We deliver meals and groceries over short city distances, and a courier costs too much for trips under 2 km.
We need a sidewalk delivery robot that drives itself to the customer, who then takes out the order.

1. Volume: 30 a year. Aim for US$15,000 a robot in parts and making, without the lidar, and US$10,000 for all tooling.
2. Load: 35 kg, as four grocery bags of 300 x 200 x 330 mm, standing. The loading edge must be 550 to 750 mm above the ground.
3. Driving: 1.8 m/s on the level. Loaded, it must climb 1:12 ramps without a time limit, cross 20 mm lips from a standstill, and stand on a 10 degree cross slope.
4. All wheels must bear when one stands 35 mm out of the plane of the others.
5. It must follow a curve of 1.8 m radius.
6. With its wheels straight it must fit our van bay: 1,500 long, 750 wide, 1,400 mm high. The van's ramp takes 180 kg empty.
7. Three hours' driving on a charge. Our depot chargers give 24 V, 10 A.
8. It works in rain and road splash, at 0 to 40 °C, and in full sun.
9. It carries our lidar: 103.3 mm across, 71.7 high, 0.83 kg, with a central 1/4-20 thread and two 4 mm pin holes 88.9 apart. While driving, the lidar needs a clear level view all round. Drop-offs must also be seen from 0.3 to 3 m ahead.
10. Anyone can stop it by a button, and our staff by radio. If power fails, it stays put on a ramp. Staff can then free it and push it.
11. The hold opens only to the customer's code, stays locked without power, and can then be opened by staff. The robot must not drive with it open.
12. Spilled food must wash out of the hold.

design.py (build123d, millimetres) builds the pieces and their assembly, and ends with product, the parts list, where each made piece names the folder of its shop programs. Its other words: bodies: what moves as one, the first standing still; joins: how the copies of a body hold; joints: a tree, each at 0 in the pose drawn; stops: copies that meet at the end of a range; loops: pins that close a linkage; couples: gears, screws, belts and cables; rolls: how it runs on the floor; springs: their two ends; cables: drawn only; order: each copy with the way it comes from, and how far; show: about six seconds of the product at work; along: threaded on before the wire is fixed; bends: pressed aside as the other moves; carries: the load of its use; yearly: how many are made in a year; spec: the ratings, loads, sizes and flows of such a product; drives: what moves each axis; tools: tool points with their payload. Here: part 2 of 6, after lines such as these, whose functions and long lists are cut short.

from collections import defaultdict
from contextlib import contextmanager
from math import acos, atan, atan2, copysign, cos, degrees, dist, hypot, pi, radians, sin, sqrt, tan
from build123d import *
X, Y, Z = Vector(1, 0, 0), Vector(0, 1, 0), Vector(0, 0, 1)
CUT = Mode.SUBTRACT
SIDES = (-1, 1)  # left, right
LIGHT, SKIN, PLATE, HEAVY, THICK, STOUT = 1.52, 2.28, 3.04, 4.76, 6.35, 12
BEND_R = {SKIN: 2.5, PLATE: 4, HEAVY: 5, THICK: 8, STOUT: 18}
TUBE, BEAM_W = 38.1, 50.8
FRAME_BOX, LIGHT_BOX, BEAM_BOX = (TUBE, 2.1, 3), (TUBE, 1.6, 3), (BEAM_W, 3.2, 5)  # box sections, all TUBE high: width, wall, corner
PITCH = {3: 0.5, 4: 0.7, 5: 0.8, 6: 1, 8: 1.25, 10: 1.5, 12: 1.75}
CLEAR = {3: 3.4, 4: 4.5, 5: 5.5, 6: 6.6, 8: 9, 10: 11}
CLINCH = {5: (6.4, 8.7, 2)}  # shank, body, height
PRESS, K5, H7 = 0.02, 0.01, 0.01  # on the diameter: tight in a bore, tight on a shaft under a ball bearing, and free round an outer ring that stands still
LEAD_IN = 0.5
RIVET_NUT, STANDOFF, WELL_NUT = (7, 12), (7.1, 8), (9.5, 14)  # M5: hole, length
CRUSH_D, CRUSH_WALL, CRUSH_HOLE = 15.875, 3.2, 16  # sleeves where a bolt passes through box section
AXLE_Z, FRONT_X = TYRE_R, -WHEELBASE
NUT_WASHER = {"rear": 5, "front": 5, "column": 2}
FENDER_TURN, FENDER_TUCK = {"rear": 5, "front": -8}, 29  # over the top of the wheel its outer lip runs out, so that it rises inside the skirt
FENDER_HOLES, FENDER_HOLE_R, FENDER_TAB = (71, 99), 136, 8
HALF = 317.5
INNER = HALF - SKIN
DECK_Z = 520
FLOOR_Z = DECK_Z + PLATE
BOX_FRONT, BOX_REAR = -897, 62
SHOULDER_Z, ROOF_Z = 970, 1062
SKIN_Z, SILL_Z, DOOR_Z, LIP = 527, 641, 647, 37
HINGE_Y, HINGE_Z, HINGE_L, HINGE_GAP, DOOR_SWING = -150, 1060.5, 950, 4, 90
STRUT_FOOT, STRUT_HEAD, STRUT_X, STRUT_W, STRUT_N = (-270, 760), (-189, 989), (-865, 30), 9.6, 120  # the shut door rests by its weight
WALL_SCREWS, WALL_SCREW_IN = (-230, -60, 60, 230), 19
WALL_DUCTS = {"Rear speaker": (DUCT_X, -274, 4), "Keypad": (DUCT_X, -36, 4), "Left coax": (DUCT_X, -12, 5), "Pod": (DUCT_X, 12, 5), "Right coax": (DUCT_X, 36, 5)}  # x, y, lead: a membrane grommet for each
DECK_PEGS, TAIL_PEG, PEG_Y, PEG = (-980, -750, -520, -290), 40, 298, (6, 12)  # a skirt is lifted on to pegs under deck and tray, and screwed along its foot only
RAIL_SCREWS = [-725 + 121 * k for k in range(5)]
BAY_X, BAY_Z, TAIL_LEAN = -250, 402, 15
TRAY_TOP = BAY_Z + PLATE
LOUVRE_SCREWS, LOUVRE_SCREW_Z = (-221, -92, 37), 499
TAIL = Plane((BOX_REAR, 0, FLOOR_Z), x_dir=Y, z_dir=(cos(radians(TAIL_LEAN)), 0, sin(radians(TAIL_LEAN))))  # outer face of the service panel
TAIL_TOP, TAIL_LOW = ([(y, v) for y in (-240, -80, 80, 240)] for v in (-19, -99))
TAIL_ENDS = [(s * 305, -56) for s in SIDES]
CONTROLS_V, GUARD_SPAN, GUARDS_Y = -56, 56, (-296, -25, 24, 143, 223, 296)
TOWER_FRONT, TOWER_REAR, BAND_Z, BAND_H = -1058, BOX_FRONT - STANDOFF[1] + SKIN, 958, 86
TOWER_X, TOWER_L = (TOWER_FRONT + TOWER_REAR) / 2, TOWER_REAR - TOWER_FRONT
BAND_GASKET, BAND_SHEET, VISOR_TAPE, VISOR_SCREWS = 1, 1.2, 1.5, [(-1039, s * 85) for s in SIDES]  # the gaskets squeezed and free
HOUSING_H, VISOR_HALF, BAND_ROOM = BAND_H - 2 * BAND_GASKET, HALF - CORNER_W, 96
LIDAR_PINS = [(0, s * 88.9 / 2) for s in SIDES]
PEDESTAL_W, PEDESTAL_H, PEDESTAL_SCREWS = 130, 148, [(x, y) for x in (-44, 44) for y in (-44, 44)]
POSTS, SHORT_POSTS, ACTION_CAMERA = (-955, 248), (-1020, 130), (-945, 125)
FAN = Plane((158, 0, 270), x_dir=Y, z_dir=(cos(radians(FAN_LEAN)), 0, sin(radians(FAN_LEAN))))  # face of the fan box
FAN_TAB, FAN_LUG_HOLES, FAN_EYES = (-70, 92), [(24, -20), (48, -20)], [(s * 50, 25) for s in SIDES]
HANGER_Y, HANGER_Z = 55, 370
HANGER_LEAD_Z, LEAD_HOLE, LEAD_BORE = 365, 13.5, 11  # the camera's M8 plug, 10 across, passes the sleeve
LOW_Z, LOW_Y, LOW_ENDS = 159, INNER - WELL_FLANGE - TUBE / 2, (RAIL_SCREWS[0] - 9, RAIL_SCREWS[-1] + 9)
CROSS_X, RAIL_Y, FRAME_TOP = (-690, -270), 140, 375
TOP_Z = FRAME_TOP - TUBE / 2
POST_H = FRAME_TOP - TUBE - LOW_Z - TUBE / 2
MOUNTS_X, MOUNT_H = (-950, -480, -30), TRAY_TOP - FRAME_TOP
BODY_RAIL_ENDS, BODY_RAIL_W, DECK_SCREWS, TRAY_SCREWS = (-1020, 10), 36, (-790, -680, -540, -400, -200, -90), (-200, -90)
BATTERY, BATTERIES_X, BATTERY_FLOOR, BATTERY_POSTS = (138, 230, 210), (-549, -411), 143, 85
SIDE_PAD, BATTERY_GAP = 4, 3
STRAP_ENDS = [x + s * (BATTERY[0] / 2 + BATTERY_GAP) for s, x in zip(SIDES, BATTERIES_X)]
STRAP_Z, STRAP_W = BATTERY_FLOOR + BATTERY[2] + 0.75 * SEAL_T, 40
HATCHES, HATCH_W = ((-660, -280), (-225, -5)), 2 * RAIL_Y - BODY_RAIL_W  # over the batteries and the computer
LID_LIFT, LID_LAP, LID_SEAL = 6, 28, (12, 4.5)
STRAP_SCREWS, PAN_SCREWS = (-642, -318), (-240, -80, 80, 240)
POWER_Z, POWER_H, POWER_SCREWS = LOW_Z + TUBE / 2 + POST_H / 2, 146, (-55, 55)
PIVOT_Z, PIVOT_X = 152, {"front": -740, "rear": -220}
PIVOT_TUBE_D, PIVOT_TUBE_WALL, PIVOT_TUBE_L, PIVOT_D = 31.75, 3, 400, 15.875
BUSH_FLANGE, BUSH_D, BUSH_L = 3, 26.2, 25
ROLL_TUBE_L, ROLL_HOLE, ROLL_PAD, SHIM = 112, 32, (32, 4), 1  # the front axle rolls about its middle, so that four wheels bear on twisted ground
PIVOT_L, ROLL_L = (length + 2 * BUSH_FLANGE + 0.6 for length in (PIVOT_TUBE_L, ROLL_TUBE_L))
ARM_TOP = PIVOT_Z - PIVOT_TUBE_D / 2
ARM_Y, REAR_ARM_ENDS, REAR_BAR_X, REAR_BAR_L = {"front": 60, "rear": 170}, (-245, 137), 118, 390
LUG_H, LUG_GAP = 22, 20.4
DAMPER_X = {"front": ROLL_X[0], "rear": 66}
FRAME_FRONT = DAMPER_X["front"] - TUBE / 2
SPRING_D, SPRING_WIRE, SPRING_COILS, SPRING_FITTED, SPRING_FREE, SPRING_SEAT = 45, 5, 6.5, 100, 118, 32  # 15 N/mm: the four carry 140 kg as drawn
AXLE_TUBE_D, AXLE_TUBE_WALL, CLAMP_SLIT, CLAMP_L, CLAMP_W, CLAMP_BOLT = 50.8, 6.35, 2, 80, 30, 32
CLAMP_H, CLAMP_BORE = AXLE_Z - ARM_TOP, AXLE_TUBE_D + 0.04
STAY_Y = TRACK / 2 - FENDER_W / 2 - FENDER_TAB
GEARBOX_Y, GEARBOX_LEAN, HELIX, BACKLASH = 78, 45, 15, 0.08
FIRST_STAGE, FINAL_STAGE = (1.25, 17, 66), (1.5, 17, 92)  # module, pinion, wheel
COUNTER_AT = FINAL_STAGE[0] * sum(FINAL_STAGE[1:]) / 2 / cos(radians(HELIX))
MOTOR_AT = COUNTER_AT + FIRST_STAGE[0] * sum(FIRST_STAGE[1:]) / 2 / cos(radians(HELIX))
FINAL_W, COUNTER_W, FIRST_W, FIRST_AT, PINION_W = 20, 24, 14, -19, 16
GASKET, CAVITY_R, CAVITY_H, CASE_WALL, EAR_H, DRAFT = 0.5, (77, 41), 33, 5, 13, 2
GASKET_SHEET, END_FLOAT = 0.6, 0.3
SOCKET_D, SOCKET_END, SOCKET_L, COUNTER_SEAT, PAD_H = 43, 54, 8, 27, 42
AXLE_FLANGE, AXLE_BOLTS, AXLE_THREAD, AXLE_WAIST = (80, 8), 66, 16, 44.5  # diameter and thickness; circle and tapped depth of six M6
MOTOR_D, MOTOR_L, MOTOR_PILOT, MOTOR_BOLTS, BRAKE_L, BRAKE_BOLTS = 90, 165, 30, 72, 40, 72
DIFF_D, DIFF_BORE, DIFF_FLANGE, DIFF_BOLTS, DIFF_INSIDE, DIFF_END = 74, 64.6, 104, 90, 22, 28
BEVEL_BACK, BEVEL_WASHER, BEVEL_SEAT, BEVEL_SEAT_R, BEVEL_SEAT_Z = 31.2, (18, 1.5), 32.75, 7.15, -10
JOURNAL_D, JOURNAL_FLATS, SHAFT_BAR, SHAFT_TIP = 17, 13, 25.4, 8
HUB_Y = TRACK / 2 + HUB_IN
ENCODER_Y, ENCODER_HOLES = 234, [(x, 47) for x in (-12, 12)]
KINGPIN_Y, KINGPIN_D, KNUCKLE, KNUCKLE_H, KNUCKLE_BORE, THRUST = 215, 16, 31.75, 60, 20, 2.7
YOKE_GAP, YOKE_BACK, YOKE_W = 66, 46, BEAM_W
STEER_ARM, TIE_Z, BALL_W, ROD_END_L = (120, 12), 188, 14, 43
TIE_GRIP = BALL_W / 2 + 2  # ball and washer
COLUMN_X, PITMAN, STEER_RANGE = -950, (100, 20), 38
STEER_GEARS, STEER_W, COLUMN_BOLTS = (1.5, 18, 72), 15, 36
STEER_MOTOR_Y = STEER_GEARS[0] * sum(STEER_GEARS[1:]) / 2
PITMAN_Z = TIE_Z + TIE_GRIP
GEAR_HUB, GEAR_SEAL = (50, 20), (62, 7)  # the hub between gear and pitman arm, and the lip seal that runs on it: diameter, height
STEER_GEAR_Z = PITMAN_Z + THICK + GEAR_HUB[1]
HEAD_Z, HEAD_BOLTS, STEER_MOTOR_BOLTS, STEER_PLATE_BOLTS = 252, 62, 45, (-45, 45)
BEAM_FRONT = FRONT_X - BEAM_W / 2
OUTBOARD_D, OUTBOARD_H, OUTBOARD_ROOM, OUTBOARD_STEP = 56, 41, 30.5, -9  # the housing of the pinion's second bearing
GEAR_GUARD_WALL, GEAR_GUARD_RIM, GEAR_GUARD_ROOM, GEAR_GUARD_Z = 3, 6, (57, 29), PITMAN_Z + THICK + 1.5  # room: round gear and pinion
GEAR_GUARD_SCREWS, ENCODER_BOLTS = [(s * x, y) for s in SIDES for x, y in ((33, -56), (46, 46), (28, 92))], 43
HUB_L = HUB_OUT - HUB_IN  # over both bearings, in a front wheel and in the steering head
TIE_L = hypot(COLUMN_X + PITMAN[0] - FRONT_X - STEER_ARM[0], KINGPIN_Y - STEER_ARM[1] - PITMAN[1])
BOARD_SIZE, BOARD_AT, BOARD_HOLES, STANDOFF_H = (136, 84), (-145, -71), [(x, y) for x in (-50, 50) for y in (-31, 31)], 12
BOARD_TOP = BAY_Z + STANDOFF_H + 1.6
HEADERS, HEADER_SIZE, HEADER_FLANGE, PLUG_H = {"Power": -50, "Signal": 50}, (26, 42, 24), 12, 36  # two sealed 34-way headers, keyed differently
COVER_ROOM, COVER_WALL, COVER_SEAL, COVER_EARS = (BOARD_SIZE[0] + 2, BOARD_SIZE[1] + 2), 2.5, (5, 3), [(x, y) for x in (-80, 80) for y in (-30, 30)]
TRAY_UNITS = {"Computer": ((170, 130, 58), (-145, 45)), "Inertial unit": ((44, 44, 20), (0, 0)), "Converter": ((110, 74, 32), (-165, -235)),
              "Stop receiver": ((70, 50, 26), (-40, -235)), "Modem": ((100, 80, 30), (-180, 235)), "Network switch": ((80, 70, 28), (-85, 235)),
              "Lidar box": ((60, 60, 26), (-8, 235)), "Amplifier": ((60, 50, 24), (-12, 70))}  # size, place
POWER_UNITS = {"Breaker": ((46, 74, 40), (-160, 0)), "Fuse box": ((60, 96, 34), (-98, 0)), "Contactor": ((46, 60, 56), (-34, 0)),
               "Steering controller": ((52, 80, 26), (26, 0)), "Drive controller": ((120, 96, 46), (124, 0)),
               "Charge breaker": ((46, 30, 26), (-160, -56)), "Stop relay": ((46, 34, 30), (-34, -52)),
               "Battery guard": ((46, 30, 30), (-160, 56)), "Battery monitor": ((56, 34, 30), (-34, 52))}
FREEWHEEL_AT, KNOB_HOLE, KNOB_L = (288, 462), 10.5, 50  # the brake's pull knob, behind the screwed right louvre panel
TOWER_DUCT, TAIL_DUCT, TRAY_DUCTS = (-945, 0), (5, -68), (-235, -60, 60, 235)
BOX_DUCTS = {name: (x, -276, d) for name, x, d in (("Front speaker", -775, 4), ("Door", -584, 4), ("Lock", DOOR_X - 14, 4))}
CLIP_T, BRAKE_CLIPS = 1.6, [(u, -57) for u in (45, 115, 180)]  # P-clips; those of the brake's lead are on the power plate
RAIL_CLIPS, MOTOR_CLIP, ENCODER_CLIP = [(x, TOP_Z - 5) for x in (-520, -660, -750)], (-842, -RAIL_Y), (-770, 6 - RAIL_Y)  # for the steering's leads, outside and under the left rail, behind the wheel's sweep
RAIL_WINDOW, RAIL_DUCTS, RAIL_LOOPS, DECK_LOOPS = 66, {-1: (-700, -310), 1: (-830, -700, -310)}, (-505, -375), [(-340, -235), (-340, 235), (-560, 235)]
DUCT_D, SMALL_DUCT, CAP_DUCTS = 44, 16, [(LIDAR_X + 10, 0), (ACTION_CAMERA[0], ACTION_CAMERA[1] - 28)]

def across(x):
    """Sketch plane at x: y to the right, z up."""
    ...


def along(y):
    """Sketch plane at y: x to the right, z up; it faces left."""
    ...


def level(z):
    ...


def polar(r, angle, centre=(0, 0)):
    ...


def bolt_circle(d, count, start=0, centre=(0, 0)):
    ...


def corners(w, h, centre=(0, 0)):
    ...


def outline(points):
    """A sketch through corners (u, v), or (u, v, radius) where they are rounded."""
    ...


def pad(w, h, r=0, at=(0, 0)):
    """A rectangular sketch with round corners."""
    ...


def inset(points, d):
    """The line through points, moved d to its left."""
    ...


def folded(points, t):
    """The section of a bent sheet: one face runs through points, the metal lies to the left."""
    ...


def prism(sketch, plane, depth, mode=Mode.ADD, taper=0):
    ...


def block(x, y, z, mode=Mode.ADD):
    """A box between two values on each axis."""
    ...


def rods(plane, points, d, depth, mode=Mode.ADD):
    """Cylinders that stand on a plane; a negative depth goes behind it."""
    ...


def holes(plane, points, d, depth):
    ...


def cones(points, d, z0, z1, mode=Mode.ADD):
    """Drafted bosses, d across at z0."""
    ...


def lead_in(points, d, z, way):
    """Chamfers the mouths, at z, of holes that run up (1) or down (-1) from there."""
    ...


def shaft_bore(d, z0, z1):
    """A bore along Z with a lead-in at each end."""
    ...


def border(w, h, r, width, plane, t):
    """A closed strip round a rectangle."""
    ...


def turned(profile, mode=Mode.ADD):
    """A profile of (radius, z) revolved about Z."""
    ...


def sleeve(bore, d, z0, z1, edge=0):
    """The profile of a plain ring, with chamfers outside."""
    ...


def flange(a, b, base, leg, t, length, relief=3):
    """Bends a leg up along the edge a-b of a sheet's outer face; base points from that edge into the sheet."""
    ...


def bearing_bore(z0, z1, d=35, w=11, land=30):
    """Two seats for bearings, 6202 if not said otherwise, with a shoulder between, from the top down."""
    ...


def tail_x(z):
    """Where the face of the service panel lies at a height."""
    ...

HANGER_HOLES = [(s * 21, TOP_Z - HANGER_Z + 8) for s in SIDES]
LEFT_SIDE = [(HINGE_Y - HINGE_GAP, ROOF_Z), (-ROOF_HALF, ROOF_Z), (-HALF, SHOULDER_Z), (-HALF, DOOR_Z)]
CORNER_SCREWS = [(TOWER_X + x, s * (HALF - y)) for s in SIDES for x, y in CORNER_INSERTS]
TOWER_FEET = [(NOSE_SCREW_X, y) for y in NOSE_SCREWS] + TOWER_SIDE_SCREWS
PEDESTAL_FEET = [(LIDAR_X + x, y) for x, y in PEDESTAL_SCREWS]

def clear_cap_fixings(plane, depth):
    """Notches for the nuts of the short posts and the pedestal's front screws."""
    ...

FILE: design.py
def make_band_gasket():
    """Lies over and under the housings and the visor's frame; the tower's gasket closes the band behind."""
    under = level(-BAND_SHEET / 2)
    with BuildPart() as p:
        prism(pad(TOWER_L, 2 * HALF, 5, (TOWER_X, 0)), under, BAND_SHEET)
        prism(pad(BAND_ROOM, 2 * (HALF - 10), 8, (TOWER_X, 0)), under, BAND_SHEET, CUT)
        prism(pad(TOWER_L, 2 * VISOR_HALF, at=(TOWER_REAR, 0)), under, BAND_SHEET, CUT)
        holes(under, CORNER_SCREWS + VISOR_SCREWS, CLEAR[5], BAND_SHEET)
        clear_cap_fixings(under, BAND_SHEET)
    return p.part


def make_tower_cap():
    with BuildPart() as p:
        prism(pad(TOWER_L, 2 * HALF, 5, (TOWER_X, 0)), Plane.XY, HEAVY)
        holes(Plane.XY, [(x, s * y) for x, y in (POSTS, SHORT_POSTS) for s in SIDES], 16.5, HEAVY)
        holes(Plane.XY, CORNER_SCREWS, CLEAR[4], HEAVY)
        holes(Plane.XY, PEDESTAL_FEET + [ACTION_CAMERA] + VISOR_SCREWS, CLEAR[5], HEAVY)
        holes(Plane.XY, CAP_DUCTS[:1], DUCT_D, HEAVY)
        holes(Plane.XY, CAP_DUCTS[1:], SMALL_DUCT, HEAVY)
    return p.part


def make_pedestal():
    """Square below, round under the lidar, with an arch behind for its lead."""
    rows = [(0, PEDESTAL_W, 36), (84, PEDESTAL_W - 6, 36), (104, 108, 52), (PEDESTAL_H, 104, 51)]  # height, width, corner
    with BuildPart() as p:
        loft([level(z) * pad(w, w, r) for z, w, r in rows], ruled=True)
        loft([level(min(z, PEDESTAL_H - 8)) * pad(w - 10, w - 10, r - 5) for z, w, r in rows], ruled=True, mode=CUT)
        rods(Plane.XY, PEDESTAL_SCREWS, 20, 14)
        holes(Plane.XY, PEDESTAL_SCREWS, 6, 10)
        prism(outline([(-33, 0), (33, 0), (33, 90, 32), (-33, 90, 32)]), across(30), 45, CUT)
        holes(level(PEDESTAL_H), [(0, 0)], 6.8, -8)  # for the lidar's 1/4-20 screw
        rods(level(PEDESTAL_H), LIDAR_PINS, 3.8, 4)
    return p.part


# ================================================================ under the body, all
LINER, LINER_X, LINER_WALL, LINER_DRAFT = (850, 536, 104), (BOX_FRONT + BOX_REAR) / 2, 3, 4  # it passes level between the gas struts
LINER_LIFT, LINER_SPAN, PAD_T, LID_PAD_T = 12, (680, 420), 10, 5
LINER_Z, LID_Z = DECK_Z + LINER_LIFT, DECK_Z + LID_LIFT
LINER_SCREWS = corners(*LINER_SPAN, (LINER_X, 0))
HATCH_X, HATCH_L = (HATCHES[0][0] + HATCHES[1][1]) / 2, HATCHES[1][1] - HATCHES[0][0]
LID_SCREWS = [(HATCH_X + 165 * k, s * (HATCH_W / 2 + LID_LAP - 9)) for k in range(-2, 3) for s in SIDES] + [(HATCH_X + s * (HATCH_L / 2 + LID_LAP - 9), 0) for s in SIDES]
RAIL_HOLES = [(x, s * RAIL_Y) for x in DECK_SCREWS for s in SIDES]
TAIL_INSIDE = TAIL.offset(-SKIN)
TAIL_DOWN = -TAIL.y_dir
TRAY_FRONT, TRAY_DUCT_Z = BAY_X + 4, 480


def inside_tail_x(z):
    return tail_x(z) - SKIN / cos(radians(TAIL_LEAN))


def unit_holes(size, at=(0, 0)):
    """The tapped holes under a bought electrical unit."""
    if size[0] >= 110:
        return corners(size[0] - 16, size[1] - 16, at)
    return [(at[0], at[1] + s * (size[1] / 2 - 9)) for s in SIDES]


def make_deck():
    rear = inside_tail_x(FLOOR_Z)
    with BuildPart() as p:
        block((TOWER_FRONT + SKIN, rear - 0.5), (-INNER, INNER), (DECK_Z, FLOOR_Z))
        for s in SIDES:
            flange((TRAY_FRONT, s * INNER, FLOOR_Z), (52, s * INNER, FLOOR_Z), -s * Y, -Z, PLATE, 36)
            block((52, rear), (s * (INNER - 9), s * INNER), (DECK_Z, FLOOR_Z), CUT)
            holes(along(s * INNER), [(x, LOUVRE_SCREW_Z) for x in LOUVRE_SCREWS], CLINCH[5][0], s * PLATE)
            holes(level(DECK_Z), [(x, s * PEG_Y) for x in DECK_PEGS], PEG[0], PLATE)
        for y, _ in TAIL_TOP:
            flange((rear, y - 12, FLOOR_Z), (rear, y + 12, FLOOR_Z), -X, TAIL_DOWN, PLATE, 30)
        holes(TAIL_INSIDE, TAIL_TOP, CLINCH[5][0], -PLATE)
        for a, b in HATCHES:
            prism(pad(b - a, HATCH_W, 20, ((a + b) / 2, 0)), level(DECK_Z), PLATE, CUT)
        walls = [(x, y) for x in (BOX_FRONT + WALL_SCREW_IN, BOX_REAR - WALL_SCREW_IN) for y in WALL_SCREWS]
        holes(level(DECK_Z), RAIL_HOLES + TOWER_FEET + walls, CLEAR[5], PLATE)
        holes(level(DECK_Z), LINER_SCREWS + LID_SCREWS, STANDOFF[0], PLATE)
        holes(level(DECK_Z), [TOWER_DUCT], DUCT_D, PLATE)
        holes(level(DECK_Z), [duct[:2] for duct in (WALL_DUCTS | BOX_DUCTS).values()], SMALL_DUCT, PLATE)
    return p.part


def make_hatch_lid():
    """Covers both hatches."""
    with BuildPart() as p:
        prism(pad(HATCH_L + 2 * LID_LAP, HATCH_W + 2 * LID_LAP, 12, (HATCH_X, 0)), Plane.XY, LIGHT)
        holes(Plane.XY, LID_SCREWS, CLEAR[5], LIGHT)
    return p.part


def make_lid_seal():
    """Foam tape round both hatches, which the lid on its standoffs squeezes by a third."""
    with BuildPart() as p:
        border(HATCH_L + 2, HATCH_W + 2, 20, LID_SEAL[0], Plane.XY, -LID_SEAL[1])
    return p.part


def make_lid_pad():
    with BuildPart() as p:
        prism(pad(HATCH_L - 30, HATCH_W, 20), Plane.XY, LID_PAD_T)
    return p.part


BODY_RAIL_H = DECK_Z - TRAY_TOP
BODY_RAIL_Z, WEB_Y = TRAY_TOP + BODY_RAIL_H / 2, RAIL_Y - BODY_RAIL_W / 2


def make_body_rail():
    """A channel about its own middle, open toward +y."""
    w, h = BODY_RAIL_W / 2, BODY_RAIL_H / 2
    with BuildPart() as p:
        prism(folded([(w, h), (-w, h), (-w, -h), (w, -h)], SKIN), across(BODY_RAIL_ENDS[0]), BODY_RAIL_ENDS[1] - BODY_RAIL_ENDS[0])
        holes(level(-h), [(x, 0) for x in DECK_SCREWS], CLINCH[5][0], 2 * h)
        holes(level(-h), [(x, 0) for x in MOUNTS_X], CLEAR[8], 2 * h)
        holes(along(-w), [(-50 - 130 * k, 0) for k in range(8)], RAIL_WINDOW, -SKIN)
    return p.part


def on_board(points):
    return [(BOARD_AT[0] + x, BOARD_AT[1] + y) for x, y in points]


def make_electronics_tray():
    rear = inside_tail_x(BAY_Z)
    with BuildPart() as p:
        block((TRAY_FRONT, rear), (-INNER, INNER), (BAY_Z, TRAY_TOP))
        flange((rear, -304, BAY_Z), (rear, 304, BAY_Z), -X, -TAIL_DOWN, PLATE, 35, relief=12)
        for a, b in ((-304, -166), (-114, 114), (166, 304)):
            flange((TRAY_FRONT, a, BAY_Z), (TRAY_FRONT, b, BAY_Z), X, Z, PLATE, 112, relief=26)
        for s in SIDES:
            flange((TRAY_FRONT + 12, s * INNER, BAY_Z), (rear - 16, s * INNER, BAY_Z), -s * Y, Z, PLATE, 24, relief=16)
        for y, v in TAIL_ENDS:  # ears for the panel's end screws, clear of the screws of its guard loops
            prism(pad(28, 52, 4, (y - copysign(6, y), v - 15)), TAIL_INSIDE, -PLATE)
        holes(TAIL_INSIDE, [(y, CONTROLS_V - GUARD_SPAN / 2) for y in (GUARDS_Y[0], GUARDS_Y[-1])], 9, -PLATE)
        holes(TAIL_INSIDE, TAIL_LOW + TAIL_ENDS, CLINCH[5][0], -PLATE)
        holes(across(TRAY_FRONT), [FREEWHEEL_AT], KNOB_HOLE, PLATE)
        holes(across(TRAY_FRONT), [(y, TRAY_DUCT_Z) for y in TRAY_DUCTS], DUCT_D, PLATE)
        floor = level(BAY_Z)
        holes(floor, [(MOUNTS_X[-1], s * RAIL_Y) for s in SIDES] + [TAIL_DUCT], DUCT_D, PLATE)
        holes(floor, [(x, s * RAIL_Y) for x in TRAY_SCREWS for s in SIDES], CLEAR[5], PLATE)
        holes(floor, [(TAIL_PEG, s * PEG_Y) for s in SIDES], PEG[0], PLATE)
        holes(floor, [h for size, at in TRAY_UNITS.values() for h in unit_holes(size, at)] + on_board(COVER_EARS), CLEAR[4], PLATE)
        holes(floor, on_board(BOARD_HOLES), 4.2, PLATE)
        holes(floor, [(BOX_REAR - WALL_SCREW_IN, y) for y in WALL_SCREWS], 11, PLATE)  # let a driver through to the rear wall's screws
    return p.part


def liner_body(wall, top=LINER[2]):
    """The tub's outside, or with a wall the room in it."""
    l, w, h = LINER
    lean = tan(radians(LINER_DRAFT))
    with BuildPart() as p:
        shrink = (h - wall) * lean + wall
        prism(pad(l - 2 * shrink, w - 2 * shrink, 50 - shrink), level(wall), top - wall, taper=-LINER_DRAFT)
        fillet(p.faces().sort_by(Axis.Z)[0].edges(), 16 - wall)
    return p.part


def make_liner():
    with BuildPart() as p:
        add(liner_body(0))
        add(liner_body(LINER_WALL), mode=CUT)
        holes(Plane.XY, [(x - LINER_X, y) for x, y in LINER_SCREWS], CLEAR[5], LINER_WALL)
    return p.part


def make_foam_pad():
    """Bears a side of the liner, beside the lid."""
    with BuildPart() as p:
        prism(pad(LINER[0] - 60, 68, 12), Plane.XY, PAD_T)
        holes(Plane.XY, [(s * LINER_SPAN[0] / 2, 0) for s in SIDES], 10, PAD_T)
    return p.part


def make_door_rib():
    back = inset([(HINGE_Y - 31, ROOF_Z), *LEFT_SIDE[1:3], (-HALF, DOOR_Z + 10)], SKIN)
    front = [(-298, DOOR_Z + 10, 4), (-285, 940, 30), (STRUT_HEAD[0] + 14, STRUT_HEAD[1] - 12, 12)]
    with BuildPart() as p:
        prism(outline([back[0], (*back[1], 4), (*back[2], 4), back[3], *front]), Plane.XY, THICK)
        holes(Plane.XY, [STRUT_HEAD], 6, THICK)
    return p.part


BOSS_L = BOX_REAR - SKIN - STRUT_X[1]
STRUT_BOSS = [(0, 0), (22, 0), (22, 3), (9.5, 7), (9.5, BOSS_L - 2), (7.5, BOSS_L), (3, BOSS_L), (3, BOSS_L - 14), (0, BOSS_L - 14)]


def revolved(profile):
    with BuildPart() as p:
        turned(profile)
    return p.part


def make_strut_boss():
    return revolved(STRUT_BOSS)


def make_interface_board():
    with BuildPart() as p:
        prism(pad(*BOARD_SIZE, 2), Plane.XY, 1.6)
        holes(Plane.XY, BOARD_HOLES, 3.2, 1.6)
    return p.part


def make_board_cover():
    """Its ears stand on the tray, so that its rim squeezes the seal by a third; the headers seal against its roof."""
    (l, w), rim, roof = COVER_ROOM, 2 / 3 * COVER_SEAL[1], BOARD_TOP + HEADER_FLANGE - TRAY_TOP
    with BuildPart() as p:
        prism(pad(l + 2 * COVER_WALL, w + 2 * COVER_WALL, 2 + COVER_WALL), level(rim), roof + COVER_WALL - rim)
        prism(pad(l + 2 * COVER_SEAL[0], w + 2 * COVER_SEAL[0], 2 + COVER_SEAL[0]), level(rim), 4)
        for x, y in COVER_EARS:
            block((x, copysign(l / 2, x)), (y - 4, y + 4), (rim, 12))
        rods(Plane.XY, COVER_EARS, 11, 12)
        prism(pad(l, w, 2), Plane.XY, roof, CUT)
        for u in HEADERS.values():
            prism(pad(HEADER_SIZE[0] + 0.6, HEADER_SIZE[1] + 0.6, 4, (u, 0)), level(roof), COVER_WALL, CUT)
        holes(Plane.XY, COVER_EARS, 5, 8)
    return p.part


def make_cover_seal():
    with BuildPart() as p:
        border(*COVER_ROOM, 2, COVER_SEAL[0], Plane.XY, COVER_SEAL[1])
    return p.part


# ================================================================ frame, all
def box_tube(start, end, section=FRAME_BOX):
    """Box section along X."""
    w, wall, r = section
    prism(pad(w, TUBE, r), across(start), end - start)
    prism(pad(w - 2 * wall, TUBE - 2 * wall, r - wall), across(start), end - start, CUT)


def plain_tube(length, section=FRAME_BOX):
    with BuildPart() as p:
        box_tube(-length / 2, length / 2, section)
    return p.part


def crush_sleeve(length):
    return revolved(sleeve(CRUSH_D - 2 * CRUSH_WALL, CRUSH_D, -length / 2, length / 2))


def make_crush_sleeve():
    return crush_sleeve(TUBE)


def make_lower_rail():
    with BuildPart() as p:
        box_tube(*LOW_ENDS, LIGHT_BOX)
        holes(along(0), [(x, 0) for x in RAIL_SCREWS], WELL_NUT[0], TUBE)
    return p.part


def make_lower_cross():
    with BuildPart() as p:
        box_tube(TUBE / 2 - LOW_Y, LOW_Y - TUBE / 2)
        holes(Plane.XY, [(y, 0) for y in PAN_SCREWS], RIVET_NUT[0], -TUBE)
    return p.part


PAN_HOLES = [(x, y) for x in CROSS_X for y in PAN_SCREWS]


def make_belly_pan():
    with BuildPart() as p:
        prism(pad(CROSS_X[1] - CROSS_X[0] + 30, 2 * INNER - 2, 8, (sum(CROSS_X) / 2, 0)), Plane.XY, LIGHT)
        holes(Plane.XY, PAN_HOLES, CLEAR[6], LIGHT)
        holes(Plane.XY, [(x, 0) for x in STRAP_SCREWS], 12, LIGHT)  # drains, which also clear the strap's nuts
    return p.part


def make_post():
    with BuildPart() as p:
        box_tube(-POST_H / 2, POST_H / 2)
        holes(along(0), [(x, 0) for x in POWER_SCREWS], RIVET_NUT[0], TUBE)
    return p.part


def make_upper_rail_right():
    with BuildPart() as p:
        box_tube(FRAME_FRONT, DAMPER_X["rear"] - TUBE / 2)
        holes(level(-TUBE), [(x, 0) for x in MOUNTS_X], CRUSH_HOLE, 2 * TUBE)
    return p.part


def make_upper_rail_left():
    """It carries the clips of the steering's leads."""
    with BuildPart() as p:
        add(make_upper_rail_right())
        holes(along(0), [(x, z - TOP_Z) for x, z in RAIL_CLIPS], RIVET_NUT[0], TUBE)
        holes(Plane.XY, [(x, y + RAIL_Y) for x, y in (MOTOR_CLIP, ENCODER_CLIP)], RIVET_NUT[0], -TUBE)
    return p.part


def make_upper_cross():
    return plain_tube(2 * RAIL_Y - TUBE)


def make_tail_cross():
    with BuildPart() as p:
        box_tube(-REAR_BAR_L / 2, REAR_BAR_L / 2)
        holes(along(0), [(HANGER_Y + u, HANGER_Z + v - TOP_Z) for u, v in HANGER_HOLES], RIVET_NUT[0], TUBE)
        holes(along(TUBE), [(HANGER_Y, HANGER_LEAD_Z - TOP_Z)], LEAD_HOLE, 2 * TUBE)
    return p.part


def lug(reach, foot, r, hole, t):
    """A plate with its hole at the origin and its foot, from y0 to y1, at x = -reach."""
    with BuildPart() as p:
        prism(outline([(-reach, foot[0]), (r, -r, r - 2), (r, r, r - 2), (-reach, foot[1])]), Plane.XY, t)
        holes(Plane.XY, [(0, 0)], hole, t)
    return p.part


def make_pivot_lug():
    rise = LOW_Z - PIVOT_Z
    return lug(PIVOT_X["rear"] - CROSS_X[1] - TUBE / 2, (rise - 16, rise + 16), 14, 10.5, THICK)


def make_damper_lug():
    return lug(LUG_H, (-16, 16), 12, 10.3, HEAVY)


FAN_LUG_AT = [tuple(FAN.from_local_coords((0, u, v)))[::2] for u, v in FAN_LUG_HOLES]


def make_fan_lug():
    """Hangs from the tail cross, clear of the swing arm."""
    x, foot = DAMPER_X["rear"], FRAME_TOP - TUBE
    with BuildPart() as p:
        prism(outline([(x - 16, foot), (x + 16, foot), (126, 320, 12), (143, 279, 8), (124, 271, 8), (108, 298, 15)]), Plane.XY, THICK)
        holes(Plane.XY, FAN_LUG_AT, 5, THICK)
    return p.part


def make_battery_tray():
    top, floor, w = LOW_Z + TUBE / 2, BATTERY_FLOOR - SKIN, BATTERY[1] / 2 + BATTERY_GAP + SKIN
    a, b = CROSS_X[0] + 22, CROSS_X[1] - 22
    with BuildPart() as p:
        extrude(along(0) * folded([(a - 30, top), (a, top), (a, floor), (b, floor), (b, top), (b + 30, top)], SKIN), amount=w, both=True)
        for s in SIDES:
            flange((a + 40, s * w, floor), (b - 40, s * w, floor), -s * Y, Z, SKIN, 24)
        holes(level(floor), [(x, 0) for x in STRAP_SCREWS], CLINCH[5][0], SKIN)
        for at in [(x, s * 50) for x in BATTERIES_X for s in SIDES]:
            prism(pad(90, 76, 10, at), level(floor), SKIN, CUT)
    return p.part


def make_battery_strap():
    a, b = STRAP_ENDS
    with BuildPart() as p:
        section = folded([(a - 33, BATTERY_FLOOR), (a, BATTERY_FLOOR), (a, STRAP_Z), (b, STRAP_Z), (b, BATTERY_FLOOR), (b + 33, BATTERY_FLOOR)], SKIN)
        extrude(along(0) * section, amount=STRAP_W / 2, both=True)
        holes(level(BATTERY_FLOOR), [(x, 0) for x in STRAP_SCREWS], CLEAR[6], SKIN)
    return p.part


POWER = Plane((sum(CROSS_X) / 2, -RAIL_Y - TUBE / 2 - PLATE, POWER_Z), x_dir=X, z_dir=-Y)
POWER_HOLES = [(x - POWER.origin.X, v) for x in CROSS_X for v in POWER_SCREWS]


def make_power_plate():
    with BuildPart() as p:
        prism(pad(CROSS_X[1] - CROSS_X[0] + TUBE, POWER_H, 6), Plane.XY, -PLATE)
        holes(Plane.XY, POWER_HOLES, CLEAR[6], -PLATE)
        holes(Plane.XY, BRAKE_CLIPS, CLINCH[5][0], -PLATE)
        holes(Plane.XY, [h for size, at in POWER_UNITS.values() for h in unit_holes(size, at)], CLEAR[4], -PLATE)
    return p.part


# ================================================================ swing arms, all
PIVOT_BORE = PIVOT_TUBE_D - 2 * PIVOT_TUBE_WALL
PIVOT_BUSH = [(8.1, 0), (15, 0), (15, BUSH_FLANGE), (BUSH_D / 2 + 0.04, BUSH_FLANGE), (BUSH_D / 2 + 0.04, BUSH_L - 1), (BUSH_D / 2 - 0.8, BUSH_L), (8.1, BUSH_L)]


def pivot_tube(length):
    seat, end = length / 2 - BUSH_L + 1, length / 2
    half = [(PIVOT_BORE / 2, seat), (BUSH_D / 2, seat), (BUSH_D / 2, end - 0.5), (BUSH_D / 2 + 0.5, end), (PIVOT_TUBE_D / 2, end)]
    return half + [(r, -z) for r, z in half[::-1]]


def pivot_shaft(length):
    half = [(0, 26), (5, 26), (5, 0), (PIVOT_D / 2 - 0.6, 0), (PIVOT_D / 2, 0.6)]
    return half + [(r, length - z) for r, z in half[::-1]]


def make_pivot_tube():
    return revolved(pivot_tube(PIVOT_TUBE_L))


def make_roll_tube():
    return revolved(pivot_tube(ROLL_TUBE_L))


def make_pivot_bush():
    return revolved(PIVOT_BUSH)


def make_pivot_shaft():
    return revolved(pivot_shaft(PIVOT_L))


def make_roll_shaft():
    return revolved(pivot_shaft(ROLL_L))


def make_rear_arm():
    end, h = REAR_ARM_ENDS[1], TUBE / 2
    with BuildPart() as p:
        box_tube(*REAR_ARM_ENDS)
        extrude(along(0) * outline([(end, h), (end - TUBE, -h), (end, -h)]), amount=h, both=True, mode=CUT)
        holes(level(-TUBE), [(s * CLAMP_BOLT, 0) for s in SIDES], CRUSH_HOLE, 2 * TUBE)
    return p.part


def make_rear_bar():
    return plain_tube(REAR_BAR_L, LIGHT_BOX)


def make_axle_clamp():
    """A slit block round the axle tube, whose axis is Z; one of its two bolts draws the slit shut."""
    with BuildPart() as p:
        prism(pad(CLAMP_L, 2 * CLAMP_H, 1), Plane.XY, CLAMP_W)
        shaft_bore(CLAMP_BORE, 0, CLAMP_W)
        block((0, CLAMP_L), (-CLAMP_SLIT / 2, CLAMP_SLIT / 2), (0, CLAMP_W), CUT)
        holes(along(CLAMP_H), [(s * CLAMP_BOLT, CLAMP_W / 2) for s in SIDES], 8.4, 2 * CLAMP_H)
    return p.part

def fender_holes(end):
    return [polar(FENDER_HOLE_R, a + FENDER_TURN[end]) for a in FENDER_HOLES]


def make_rear_stay():
    """Lies on the right axle clamp, with the axle at z = 0, and carries fender and encoder."""
    foot, top = ARM_Y["rear"] - CLAMP_W / 2, FENDER_HOLE_R + 8
    with BuildPart() as p:
        extrude(across(0) * folded([(foot, CLAMP_H), (STAY_Y, CLAMP_H), (STAY_Y, top)], PLATE), amount=48, both=True)
        for s in SIDES:
            prism(outline([(s * 40, 0), (s * 40, 80), (s * 48, 130), (s * 48, 0)]), along(STAY_Y), STAY_Y, CUT)
        prism(pad(40, 56, 10, (0, 100)), along(STAY_Y), PLATE, CUT)
        holes(level(CLAMP_H), [(s * CLAMP_BOLT, ARM_Y["rear"]) for s in SIDES], CLEAR[8], PLATE)
        holes(along(STAY_Y), fender_holes("rear"), CLEAR[5], PLATE)
        holes(along(STAY_Y), ENCODER_HOLES, CLEAR[4], PLATE)
    return p.part


FRONT_ARM_ENDS = (FRAME_FRONT, PIVOT_X["front"] + 25)
BEAM_L = 2 * (KINGPIN_Y - YOKE_BACK)


def make_front_arm():
    with BuildPart() as p:
        box_tube(*FRONT_ARM_ENDS)
    return p.part


def make_roll_cross():
    return plain_tube(2 * ARM_Y["front"] - TUBE)


def make_roll_lug():
    return lug(AXLE_Z - ARM_TOP, (-24, 24), 14, 10.5, THICK)


def make_roll_pad():
    with BuildPart() as p:
        prism(pad(ROLL_PAD[0], ROLL_PAD[0]), Plane.XY, ROLL_PAD[1])
    return p.part


def make_axle_beam():
    """With the buffers home a wheel bears 4.7 kN, which bends it with 1270 N m: 220 MPa, 260 at the roll tube, against a yield of 355."""
    with BuildPart() as p:
        box_tube(-BEAM_L / 2, BEAM_L / 2, BEAM_BOX)
        holes(along(BEAM_W), [(y, 0) for y in STEER_PLATE_BOLTS], CRUSH_HOLE, 2 * BEAM_W)
        holes(along(BEAM_W), [(0, 0)], ROLL_HOLE, 2 * BEAM_W)
    return p.part


def make_beam_sleeve():
    return crush_sleeve(BEAM_W)


YOKE_H = YOKE_GAP / 2 + STOUT


def make_yoke():
    """Round the kingpin's axis, open toward +y. The rear edge of its back stops the steering arm 1.5 degrees past full lock."""
    w = YOKE_W / 2
    with BuildPart() as p:
        extrude(across(0) * folded([(20, YOKE_H), (-YOKE_BACK, YOKE_H), (-YOKE_BACK, -YOKE_H), (20, -YOKE_H)], STOUT), amount=w, both=True)
        extrude(outline([(-w, -YOKE_BACK), (w, -YOKE_BACK), (w, 20, 16), (-w, 20, 16)]), amount=YOKE_H, both=True, mode=Mode.INTERSECT)
        holes(Plane.XY, [(0, 0)], 12, YOKE_H)
        holes(Plane.XY, [(0, 0)], KINGPIN_D, -YOKE_H)
    return p.part


def make_coil_spring():
    return revolved(sleeve(SPRING_D - 2 * SPRING_WIRE, SPRING_D, 0, SPRING_FITTED))


# ================================================================ steering, all
def threaded_end(d, z0, z1):
    """A relief at z0 and a thread that ends at z1 in a chamfer."""
    pitch = PITCH[d]
    return [(d / 2 - 0.75 * pitch, z0), (d / 2 - 0.75 * pitch, z0 + 3), (d / 2, z0 + 3), (d / 2, z1 - 1.2), (d / 2 - 1.2, z1)]


PIN_R = KINGPIN_D / 2 - 0.02
KINGPIN = [(0, -YOKE_H - 10.5), (10.1, -YOKE_H - 10.5), (11.112, -YOKE_H - 9.5), (11.112, -YOKE_H - 0.5), (PIN_R, -YOKE_H - 0.5), (PIN_R, YOKE_GAP / 2 - 0.5), (PIN_R - 0.5, YOKE_GAP / 2),
           (5.98, YOKE_GAP / 2), (5.98, YOKE_H - 3), *threaded_end(12, YOKE_H - 3, YOKE_H + 17), (0, YOKE_H + 17)]
KINGPIN_BUSH = [(8.515, 0), (14, 0), (14, THRUST), (KNUCKLE_BORE / 2 + 0.02, THRUST), (KNUCKLE_BORE / 2 + 0.02, 19), (KNUCKLE_BORE / 2 - 0.4, 20), (8.015, 20), (8.015, 0.5)]
STUB_SEAT = HUB_Y - KINGPIN_Y
SEAT_R = 7.49


def spindle(z, r=SEAT_R, end=19):
    """The seat of two bearings from a shoulder at z, and the thread of their nut."""
    return [(r, z), (r, z + HUB_L - 1.5), (r - 0.5, z + HUB_L - 1), *threaded_end(12, z + HUB_L - 1, z + HUB_L + end)]


STUB_AXLE = [(0, KNUCKLE / 2), (12.5, KNUCKLE / 2), (12.5, STUB_SEAT - 0.5), (12, STUB_SEAT), *spindle(STUB_SEAT, 9.99, 21), (0, STUB_SEAT + HUB_L + 21)]
WHEEL_SPACER = sleeve(20.5, 25, 0, HUB_L - 24, 0.5)
BEARING_SPACER = sleeve(15.5, 20.637, 0, HUB_L - 22, 0.4)
COLUMN_FLANGE = STEER_GEAR_Z + STEER_W - HEAD_Z
COLUMN = [(0, PITMAN_Z - HEAD_Z), (7.4, PITMAN_Z - HEAD_Z), (7.98, PITMAN_Z - HEAD_Z + 0.6), (7.98, COLUMN_FLANGE), (25, COLUMN_FLANGE), (25, COLUMN_FLANGE + 9), (10.3, COLUMN_FLANGE + 9), (10.3, 0),
          *spindle(0), (2.5, HUB_L + 19), (2.5, HUB_L + 9), (0, HUB_L + 9)]
STEERING_HEAD = [(21.95, 0), (21.95, HEAVY), (37, HEAVY), (37, HEAVY + 10), (25, HEAVY + 10), (25, HUB_L), *bearing_bore(0, HUB_L)]
TIE_END = TIE_L / 2 - ROD_END_L + 17
TIE_HALF = [(6.35, TIE_END - 31), *threaded_end(10, TIE_END - 31, TIE_END)]
TIE_ROD = [(0, -TIE_END), *[(r, -z) for r, z in TIE_HALF[::-1]], *TIE_HALF, (0, TIE_END)]


def make_kingpin():
    with BuildPart() as p:
        turned(KINGPIN)
        holes(across(-12), [(0, -YOKE_H - 5.5)], 4, 24)  # for a tommy bar
    return p.part


def make_kingpin_bush():
    return revolved(KINGPIN_BUSH)


def make_knuckle():
    with BuildPart() as p:
        Box(KNUCKLE, KNUCKLE, KNUCKLE_H)
        Hole(KNUCKLE_BORE / 2)
        holes(across(0), [(0, 0)], 6, -KNUCKLE)  # grease nipple, between the bushes
    return p.part


def make_stub_axle():
    return revolved(STUB_AXLE)


def make_bearing_spacer():
    return revolved(BEARING_SPACER)


def make_wheel_spacer():
    return revolved(WHEEL_SPACER)


def make_axle_washer():
    """Thick, because the nut is narrower than the bearing's bore; it touches the inner ring only."""
    return revolved(sleeve(13, 25, 0, NUT_WASHER["front"], 0.5))


def make_steering_arm():
    """From the back of the right knuckle, bent inward for Ackermann steering."""
    u, v = STEER_ARM
    with BuildPart() as p:
        prism(outline([(KNUCKLE / 2, -11), (56, -11, 30), (u + 11, -v - 16, 12), (u + 16, -v + 12, 12), (62, 11, 30), (KNUCKLE / 2, 11)]), level(-THICK / 2), THICK)
        holes(level(-THICK), [(u, -v)], 10.2, 2 * THICK)
    return p.part


def make_front_stay():
    foot, top = TIE_Z - TIE_GRIP - AXLE_Z, FENDER_HOLE_R + 9
    with BuildPart() as p:
        prism(outline([(43, foot), (90, foot), (78, top - 20, 10), (28, top, 30), (-16, top, 8), (-16, top - 23, 8), (46, top - 54, 20)]), Plane.XY, PLATE)
        holes(Plane.XY, fender_holes("front"), CLEAR[5], PLATE)
    return p.part


def make_tie_rod():
    """Both threads are right-handed: the toe is set by half turns of a rod end."""
    return revolved(TIE_ROD)


def make_pitman_arm():
    u, v = PITMAN
    with BuildPart() as p:
        prism(outline([(-27, -27, 22), (40, -22, 60), (u + 14, -v - 18, 13), (u + 14, v + 18, 13), (40, 22, 60), (-27, 27, 22)]), Plane.XY, THICK)
        holes(Plane.XY, [(0, 0)], 16.3, THICK)
        holes(Plane.XY, bolt_circle(COLUMN_BOLTS, 4, 45), CLEAR[6], THICK)
        holes(Plane.XY, bolt_circle(COLUMN_BOLTS, 2), 6, THICK)
        holes(Plane.XY, [(u, -v), (u, v)], 10.2, THICK)
    return p.part


def make_steering_column():
    with BuildPart() as p:
        turned(COLUMN)
        holes(level(COLUMN_FLANGE), bolt_circle(COLUMN_BOLTS, 4, 45), 6, 9)
    return p.part


def make_steering_head():
    with BuildPart() as p:
        turned(STEERING_HEAD)
        holes(level(HEAVY), bolt_circle(HEAD_BOLTS, 4, 45), 5, 10)
        holes(level(HUB_L), bolt_circle(ENCODER_BOLTS, 2), 3, -9)
    return p.part


STEER_MOTOR_AT = (COLUMN_X, STEER_MOTOR_Y)
GEAR_GUARD_FEET = [(COLUMN_X + x, y) for x, y in GEAR_GUARD_SCREWS]


def make_steering_plate():
    """It is the lid of the gear guard too."""
    front, rear, top, foot, (left, right) = BEAM_FRONT - HEAVY, COLUMN_X + 64, HEAD_Z + HEAVY, AXLE_Z - 16, (-66, 104)
    with BuildPart() as p:
        prism(folded([(rear, top), (front, top), (front, foot)], HEAVY), along(right), right - left)
        prism(outline([(front, left), (COLUMN_X + 40, left, 8), (rear, -32, 30), (rear, 46, 30), (COLUMN_X + 34, right, 8), (front, right)]), level(foot), top - foot, Mode.INTERSECT)
        holes(across(front), [(y, AXLE_Z) for y in STEER_PLATE_BOLTS], CLEAR[8], HEAVY)
        prism(pad(42, 84, 20, (0, AXLE_Z - 21)), across(front), HEAVY, CUT)  # straddles the roll tube and its weld
        prism(outline([(-left, foot), (right, foot), (right, HEAD_Z - 24)]), across(front), HEAVY, CUT)
        holes(level(HEAD_Z), [(COLUMN_X, 0)], 44.2, HEAVY)
        holes(level(HEAD_Z), [STEER_MOTOR_AT], 32.2, HEAVY)
        holes(level(HEAD_Z), bolt_circle(HEAD_BOLTS, 4, 45, (COLUMN_X, 0)) + bolt_circle(STEER_MOTOR_BOLTS, 4, 45, STEER_MOTOR_AT), CLEAR[5], HEAVY)
        holes(level(HEAD_Z), GEAR_GUARD_FEET, CLEAR[4], HEAVY)
    return p.part


OUTBOARD_SEAT = (28 - PRESS) / 2  # bearing 6001
OUTBOARD_SCREWS, OUTBOARD_HEADS = bolt_circle(STEER_MOTOR_BOLTS, 4, 45)[:2], 5
OUTBOARD = [(16, 0), (OUTBOARD_D / 2, 0), (OUTBOARD_D / 2, 1 - OUTBOARD_H), (OUTBOARD_D / 2 - 1, -OUTBOARD_H), (OUTBOARD_SEAT + LEAD_IN, -OUTBOARD_H), (OUTBOARD_SEAT, LEAD_IN - OUTBOARD_H),
            (OUTBOARD_SEAT, 8 - OUTBOARD_H), (12, 8 - OUTBOARD_H), (12, -OUTBOARD_ROOM), (16, -OUTBOARD_ROOM)]


def make_pinion_housing():
    """Hangs under the steering plate by two of the gearmotor's screws, open toward the gear, and bears the shaft beyond the pinion."""
    with BuildPart() as p:
        turned(OUTBOARD)
        block((-OUTBOARD_D, OUTBOARD_D), (-OUTBOARD_D, OUTBOARD_STEP), (-OUTBOARD_ROOM, 0), CUT)
        holes(Plane.XY, OUTBOARD_SCREWS, CLEAR[5], -OUTBOARD_H)
        holes(level(-OUTBOARD_H), OUTBOARD_SCREWS, 9, OUTBOARD_HEADS)
    return p.part


def round_gears(more, plane, depth, mode=Mode.ADD):
    """The room round gear and pinion, so much larger."""
    for y, r in zip((0, STEER_MOTOR_Y), GEAR_GUARD_ROOM):
        rods(plane, [(0, y)], 2 * (r + more), depth, mode)
    prism(pad(54 + 2 * more, 20, at=(0, 52)), plane, depth, mode)


def guard_rim(plane, depth, ears):
    """The sealing face of the gear guard; in front it ends where the plate's bend begins."""
    round_gears(GEAR_GUARD_RIM, plane, depth)
    rods(plane, GEAR_GUARD_SCREWS, 13, ears)
    prism(pad(20, 100, at=(BEAM_FRONT + BEND_R[HEAVY] - COLUMN_X - 10, 0)), plane, depth, CUT)


def make_gear_guard():
    """A closed tub under the steering plate, packed with 60 g of lithium EP grease, NLGI 2."""
    rim, floor = level(-GASKET), GEAR_GUARD_Z - HEAD_Z
    with BuildPart() as p:
        guard_rim(rim, -5, -12)
        round_gears(GEAR_GUARD_WALL, rim, floor + GASKET)
        round_gears(0, level(floor + GEAR_GUARD_WALL), -floor, CUT)
        rods(level(floor), [(0, 0)], GEAR_SEAL[0] + 10, GEAR_SEAL[1] + 2)
        holes(level(floor), [(0, 0)], GEAR_SEAL[0], GEAR_SEAL[1])
        holes(level(floor), [(0, 0)], GEAR_HUB[0] + 4, GEAR_SEAL[1] + 2)
        lead_in([(0, 0)], GEAR_SEAL[0], floor, 1)
        holes(rim, GEAR_GUARD_SCREWS, 5, -8)
    return p.part


def make_guard_gasket():
    under = level(-GASKET_SHEET / 2)
    with BuildPart() as p:
        guard_rim(under, GASKET_SHEET, GASKET_SHEET)
        round_gears(0, under, GASKET_SHEET, CUT)
        holes(under, GEAR_GUARD_SCREWS, CLEAR[4], GASKET_SHEET)
    return p.part


def make_encoder_gasket():
    with BuildPart() as p:
        turned(sleeve(35, 50, -GASKET_SHEET / 2, GASKET_SHEET / 2))
        holes(level(-GASKET_SHEET), bolt_circle(ENCODER_BOLTS, 2), CLEAR[3], 2 * GASKET_SHEET)
    return p.part


GEAR_HUB_RING = sleeve(16, GEAR_HUB[0], 0, GEAR_HUB[1], 1)


def make_gear_hub():
    with BuildPart() as p:
        turned(GEAR_HUB_RING)
        holes(Plane.XY, bolt_circle(COLUMN_BOLTS, 4, 45), CLEAR[6], GEAR_HUB[1])
        holes(Plane.XY, bolt_circle(COLUMN_BOLTS, 2), 6, GEAR_HUB[1])
    return p.part


# ================================================================ gears
def flank(module, count, helix=0, backlash=BACKLASH, addendum=1):
    """Radius and half angle of a 20 degree involute tooth at its root, foot, middle and tip."""
    slant = cos(radians(helix))
    pitch, pressure = module * count / 2 / slant, atan(tan(radians(20)) / slant)
    base, root, tip = pitch * cos(pressure), pitch - 1.25 * module, pitch + addendum * module
    foot = max(base, root + 0.2 * module)

    def half(r):
        roll = acos(min(base / r, 1))
        return degrees((pi * module / slant / 2 - backlash) / (2 * pitch) + tan(pressure) - pressure - tan(roll) + roll)
    return [(r, half(r)) for r in (root, foot, (2 * foot + tip) / 3, tip)]


def tip_r(module, count, helix=0):
    return flank(module, count, helix)[-1][0]


def lead(module, count, helix):
    return pi * module * count / sin(radians(helix))


def teeth(module, count, width, helix=0, at=0):
    """Adds a toothed disc about Z, with its middle at z = at, where a tooth points along +x."""
    root, *curve = flank(module, count, helix)
    twist = 360 * width / lead(module, count, helix) if helix else 0
    edges = []
    for k in range(count):
        mid, step = 360 * k / count - twist / 2, 360 / count
        up, down = ([polar(r, mid + s * a) for r, a in curve[::-s]] for s in SIDES)
        start, end, after = (polar(root[0], mid + a) for a in (-root[1], root[1], step - root[1]))
        edges += [Edge.make_line(start, up[0]), Edge.make_three_point_arc(*up), Edge.make_line(up[-1], down[0]), Edge.make_three_point_arc(*down),
                  Edge.make_line(down[-1], end), Edge.make_line(end, after)]
    section = level(at - width / 2) * Face(Wire(edges))
    add(Solid.extrude_linear_with_rotation(section, (0, 0, 0), (0, 0, width), twist) if helix else Solid.extrude(section, (0, 0, width)), clean=False)


def keyway(bore, key, depth, z):
    block((0, bore / 2 + depth), (-key / 2, key / 2), z, CUT)


def key_seat(d, key, length, depth, z):
    """A DIN 6885 seat in a shaft along Z, on its +x side."""
    prism(key_shape(key, length), Plane((d / 2 - depth, 0, z), x_dir=Z, z_dir=X), depth + 1, CUT)


def key_shape(key, length):
    with BuildSketch() as s:
        SlotOverall(length, key)
    return s.sketch


def make_steering_gear():
    with BuildPart() as p:
        teeth(STEER_GEARS[0], STEER_GEARS[2], STEER_W, at=STEER_W / 2)
        shaft_bore(16, 0, STEER_W)
        holes(Plane.XY, bolt_circle(COLUMN_BOLTS, 4, 45), CLEAR[6], STEER_W)
        holes(Plane.XY, bolt_circle(COLUMN_BOLTS, 2), 6, STEER_W)
        holes(Plane.XY, bolt_circle(74, 6), 20, STEER_W)
    return p.part


def make_steering_pinion():
    with BuildPart() as p:
        teeth(*STEER_GEARS[:2], STEER_W + 2, at=STEER_W / 2)
        shaft_bore(12 - PRESS, -1, STEER_W + 1)
        keyway(12, 4, 1.8, (-1, STEER_W + 1))
    return p.part


def make_final_gear():
    with BuildPart() as p:
        teeth(FINAL_STAGE[0], FINAL_STAGE[2], FINAL_W, HELIX)
        shaft_bore(DIFF_D, -FINAL_W / 2, FINAL_W / 2)
        holes(level(-FINAL_W / 2), bolt_circle(DIFF_BOLTS, 6, 30), 6, FINAL_W)
    return p.part


FIRST_BORE, FIRST_KEY = 17, (5, 12, 3)


def make_first_gear():
    with BuildPart() as p:
        teeth(FIRST_STAGE[0], FIRST_STAGE[2], FIRST_W, -HELIX)
        shaft_bore(FIRST_BORE, -FIRST_W / 2, FIRST_W / 2)
        keyway(FIRST_BORE, FIRST_KEY[0], 2.3, (-FIRST_W, FIRST_W))
    return p.part


def make_motor_pinion():
    with BuildPart() as p:
        teeth(*FIRST_STAGE[:2], PINION_W, HELIX)
        shaft_bore(10 - PRESS, -PINION_W / 2, PINION_W / 2)
        keyway(10, 3, 1.4, (-PINION_W, PINION_W))
    return p.part


JOURNAL = (15 + K5) / 2
COUNTER_END = COUNTER_SEAT + 9
COUNTER_LOW = [(0, -COUNTER_END), (JOURNAL - 0.5, -COUNTER_END), (JOURNAL, 0.5 - COUNTER_END), (JOURNAL, -COUNTER_SEAT), (FIRST_BORE / 2 + 0.01, -COUNTER_SEAT), (FIRST_BORE / 2 + 0.01, -COUNTER_W / 2)]
COUNTER_HIGH = [(9.5, COUNTER_W / 2), (9.5, COUNTER_SEAT), (JOURNAL, COUNTER_SEAT), (JOURNAL, COUNTER_END - 0.5), (JOURNAL - 0.5, COUNTER_END), (0, COUNTER_END)]


def make_countershaft():
    with BuildPart() as p:
        teeth(*FINAL_STAGE[:2], COUNTER_W, -HELIX)
        turned(COUNTER_LOW + COUNTER_HIGH)
        key_seat(FIRST_BORE, *FIRST_KEY, FIRST_AT - 0.5)
    return p.part


# ================================================================ transaxle, all
DIFF_JOURNAL = [(15.5, DIFF_END), (15.5, CAVITY_H), (12.5 + K5 / 2, CAVITY_H), (12.5 + K5 / 2, CAVITY_H + 11.5), (12, CAVITY_H + 12),
                (JOURNAL_D / 2 + 0.5, CAVITY_H + 12), (JOURNAL_D / 2, CAVITY_H + 11.5), (JOURNAL_D / 2, DIFF_INSIDE)]
DIFF_LID = DIFF_END - 3
DIFF_CASE = [(DIFF_BORE / 2, -DIFF_INSIDE), *[(r, -z) for r, z in DIFF_JOURNAL[::-1]], (DIFF_D / 2 - 1, -DIFF_END), (DIFF_D / 2 - 0.02, 1 - DIFF_END), (DIFF_D / 2 - 0.02, FINAL_W / 2),
             (DIFF_FLANGE / 2, FINAL_W / 2), (DIFF_FLANGE / 2, DIFF_LID), (DIFF_BORE / 2 + 0.5, DIFF_LID), (DIFF_BORE / 2, DIFF_LID - 0.5)]
DIFF_CAP = [(DIFF_BORE / 2 - 0.5, DIFF_INSIDE), (DIFF_BORE / 2 - 0.03, DIFF_INSIDE + 0.5), (DIFF_BORE / 2 - 0.03, DIFF_LID), (DIFF_FLANGE / 2, DIFF_LID), (DIFF_FLANGE / 2, DIFF_END), *DIFF_JOURNAL]
CROSS_PIN = sleeve(0, 9.97, 0.5 - DIFF_D / 2, DIFF_D / 2 - 0.5, 0.6)


def make_differential_case():
    with BuildPart() as p:
        turned(DIFF_CASE)
        prism(pad(2 * BEVEL_SEAT, BEVEL_WASHER[0] + 2 * BEVEL_SEAT_R, BEVEL_SEAT_R), level(BEVEL_SEAT_Z), DIFF_LID - BEVEL_SEAT_Z, CUT)  # flat seats for the pinions' thrust washers
        holes(across(-DIFF_D), [(0, 0)], 10, 2 * DIFF_D)
        holes(level(FINAL_W / 2), bolt_circle(DIFF_BOLTS, 6, 30), CLEAR[6], DIFF_END)
    return p.part


def make_differential_cap():
    with BuildPart() as p:
        turned(DIFF_CAP)
        holes(level(DIFF_LID), bolt_circle(DIFF_BOLTS, 6, 30), CLEAR[6], 3)
    return p.part


def make_cross_pin():
    return revolved(CROSS_PIN)


FLANK_ANGLE = degrees(acos((CAVITY_R[0] - CAVITY_R[1]) / MOTOR_AT))
EAR_OUT = CASE_WALL + 6
HALF_SCREWS = [polar(CAVITY_R[0] + EAR_OUT, 180), *[c for s in SIDES for c in (polar(CAVITY_R[0] + EAR_OUT, s * 112), polar(sum(CAVITY_R) / 2 + EAR_OUT, s * FLANK_ANGLE, (MOTOR_AT / 2, 0)),
                                                                           polar(CAVITY_R[1] + EAR_OUT, s * 42, (MOTOR_AT, 0)))]]
HALF_DOWELS = [polar(CAVITY_R[0] + EAR_OUT, s * 146) for s in SIDES]
AXLE_SCREWS, SPLIT = bolt_circle(AXLE_BOLTS, 6), GASKET / 2


def pear(more):
    """The outline round final gear and motor pinion, so much larger than the cavity."""
    big, small = ([polar(r + more, a, (x, 0)) for a in (FLANK_ANGLE, turn, -FLANK_ANGLE)] for r, turn, x in zip(CAVITY_R, (180, 0), (0, MOTOR_AT)))
    with BuildSketch() as s:
        with BuildLine():
            ThreePointArc(*big)
            ThreePointArc(*small)
            Line(big[0], small[0])
            Line(big[2], small[2])
        make_face()
    return s.sketch


def drafted(sketch, z0, z1, edge):
    with BuildPart() as p:
        prism(sketch, level(z0), z1 - z0, taper=DRAFT)
        fillet(p.faces().sort_by(Axis.Z)[-1].edges(), edge)
    return p.part


def gearbox_cavity(stock):
    with BuildPart() as p:
        add(drafted(pear(0), SPLIT, CAVITY_H, 3))
        cones([(COUNTER_AT, 0)], 43, CAVITY_H + 1, COUNTER_SEAT - stock, CUT)
    return p.part


def gearbox_casting(motor_side, stock=0):
    """A half of the gearbox above its split face, before holes; stock is left on the faces that are machined."""
    back = CAVITY_H + CASE_WALL
    with BuildPart() as p:
        add(drafted(pear(CASE_WALL + 0.5), SPLIT, back, 7))
        cones(HALF_SCREWS + HALF_DOWELS, 18, SPLIT, EAR_H + 1)
        cones([(0, 0)], 64, back - 1, SOCKET_END + stock)
        cones(AXLE_SCREWS, 17, back - 1, SOCKET_END + stock)
        cones([(COUNTER_AT, 0)], 44, back - 1, PAD_H - 1)
        if motor_side:
            cones([(MOTOR_AT, 0)], MOTOR_D - 2, back - 10, PAD_H + stock)
        for angle in (60, 120, 180, 240, 300):  # ribs
            loft([Rot(0, 0, angle) * (level(z) * pad(reach - 26, t, at=(13 + reach / 2, 0))) for z, reach, t in ((back - 1, 64, 6), (SOCKET_END - 3, 39, 5))])
        add(gearbox_cavity(stock), mode=CUT)
    return p.part


def seat_depths(motor_side):
    """The shoulders behind the bearings of differential and countershaft; the outer half leaves both their end float."""
    return [z + (0 if motor_side else END_FLOAT) for z in (CAVITY_H + 12, COUNTER_END)]


def dowel_hole(motor_side):
    return 6 - PRESS if motor_side else 6.03
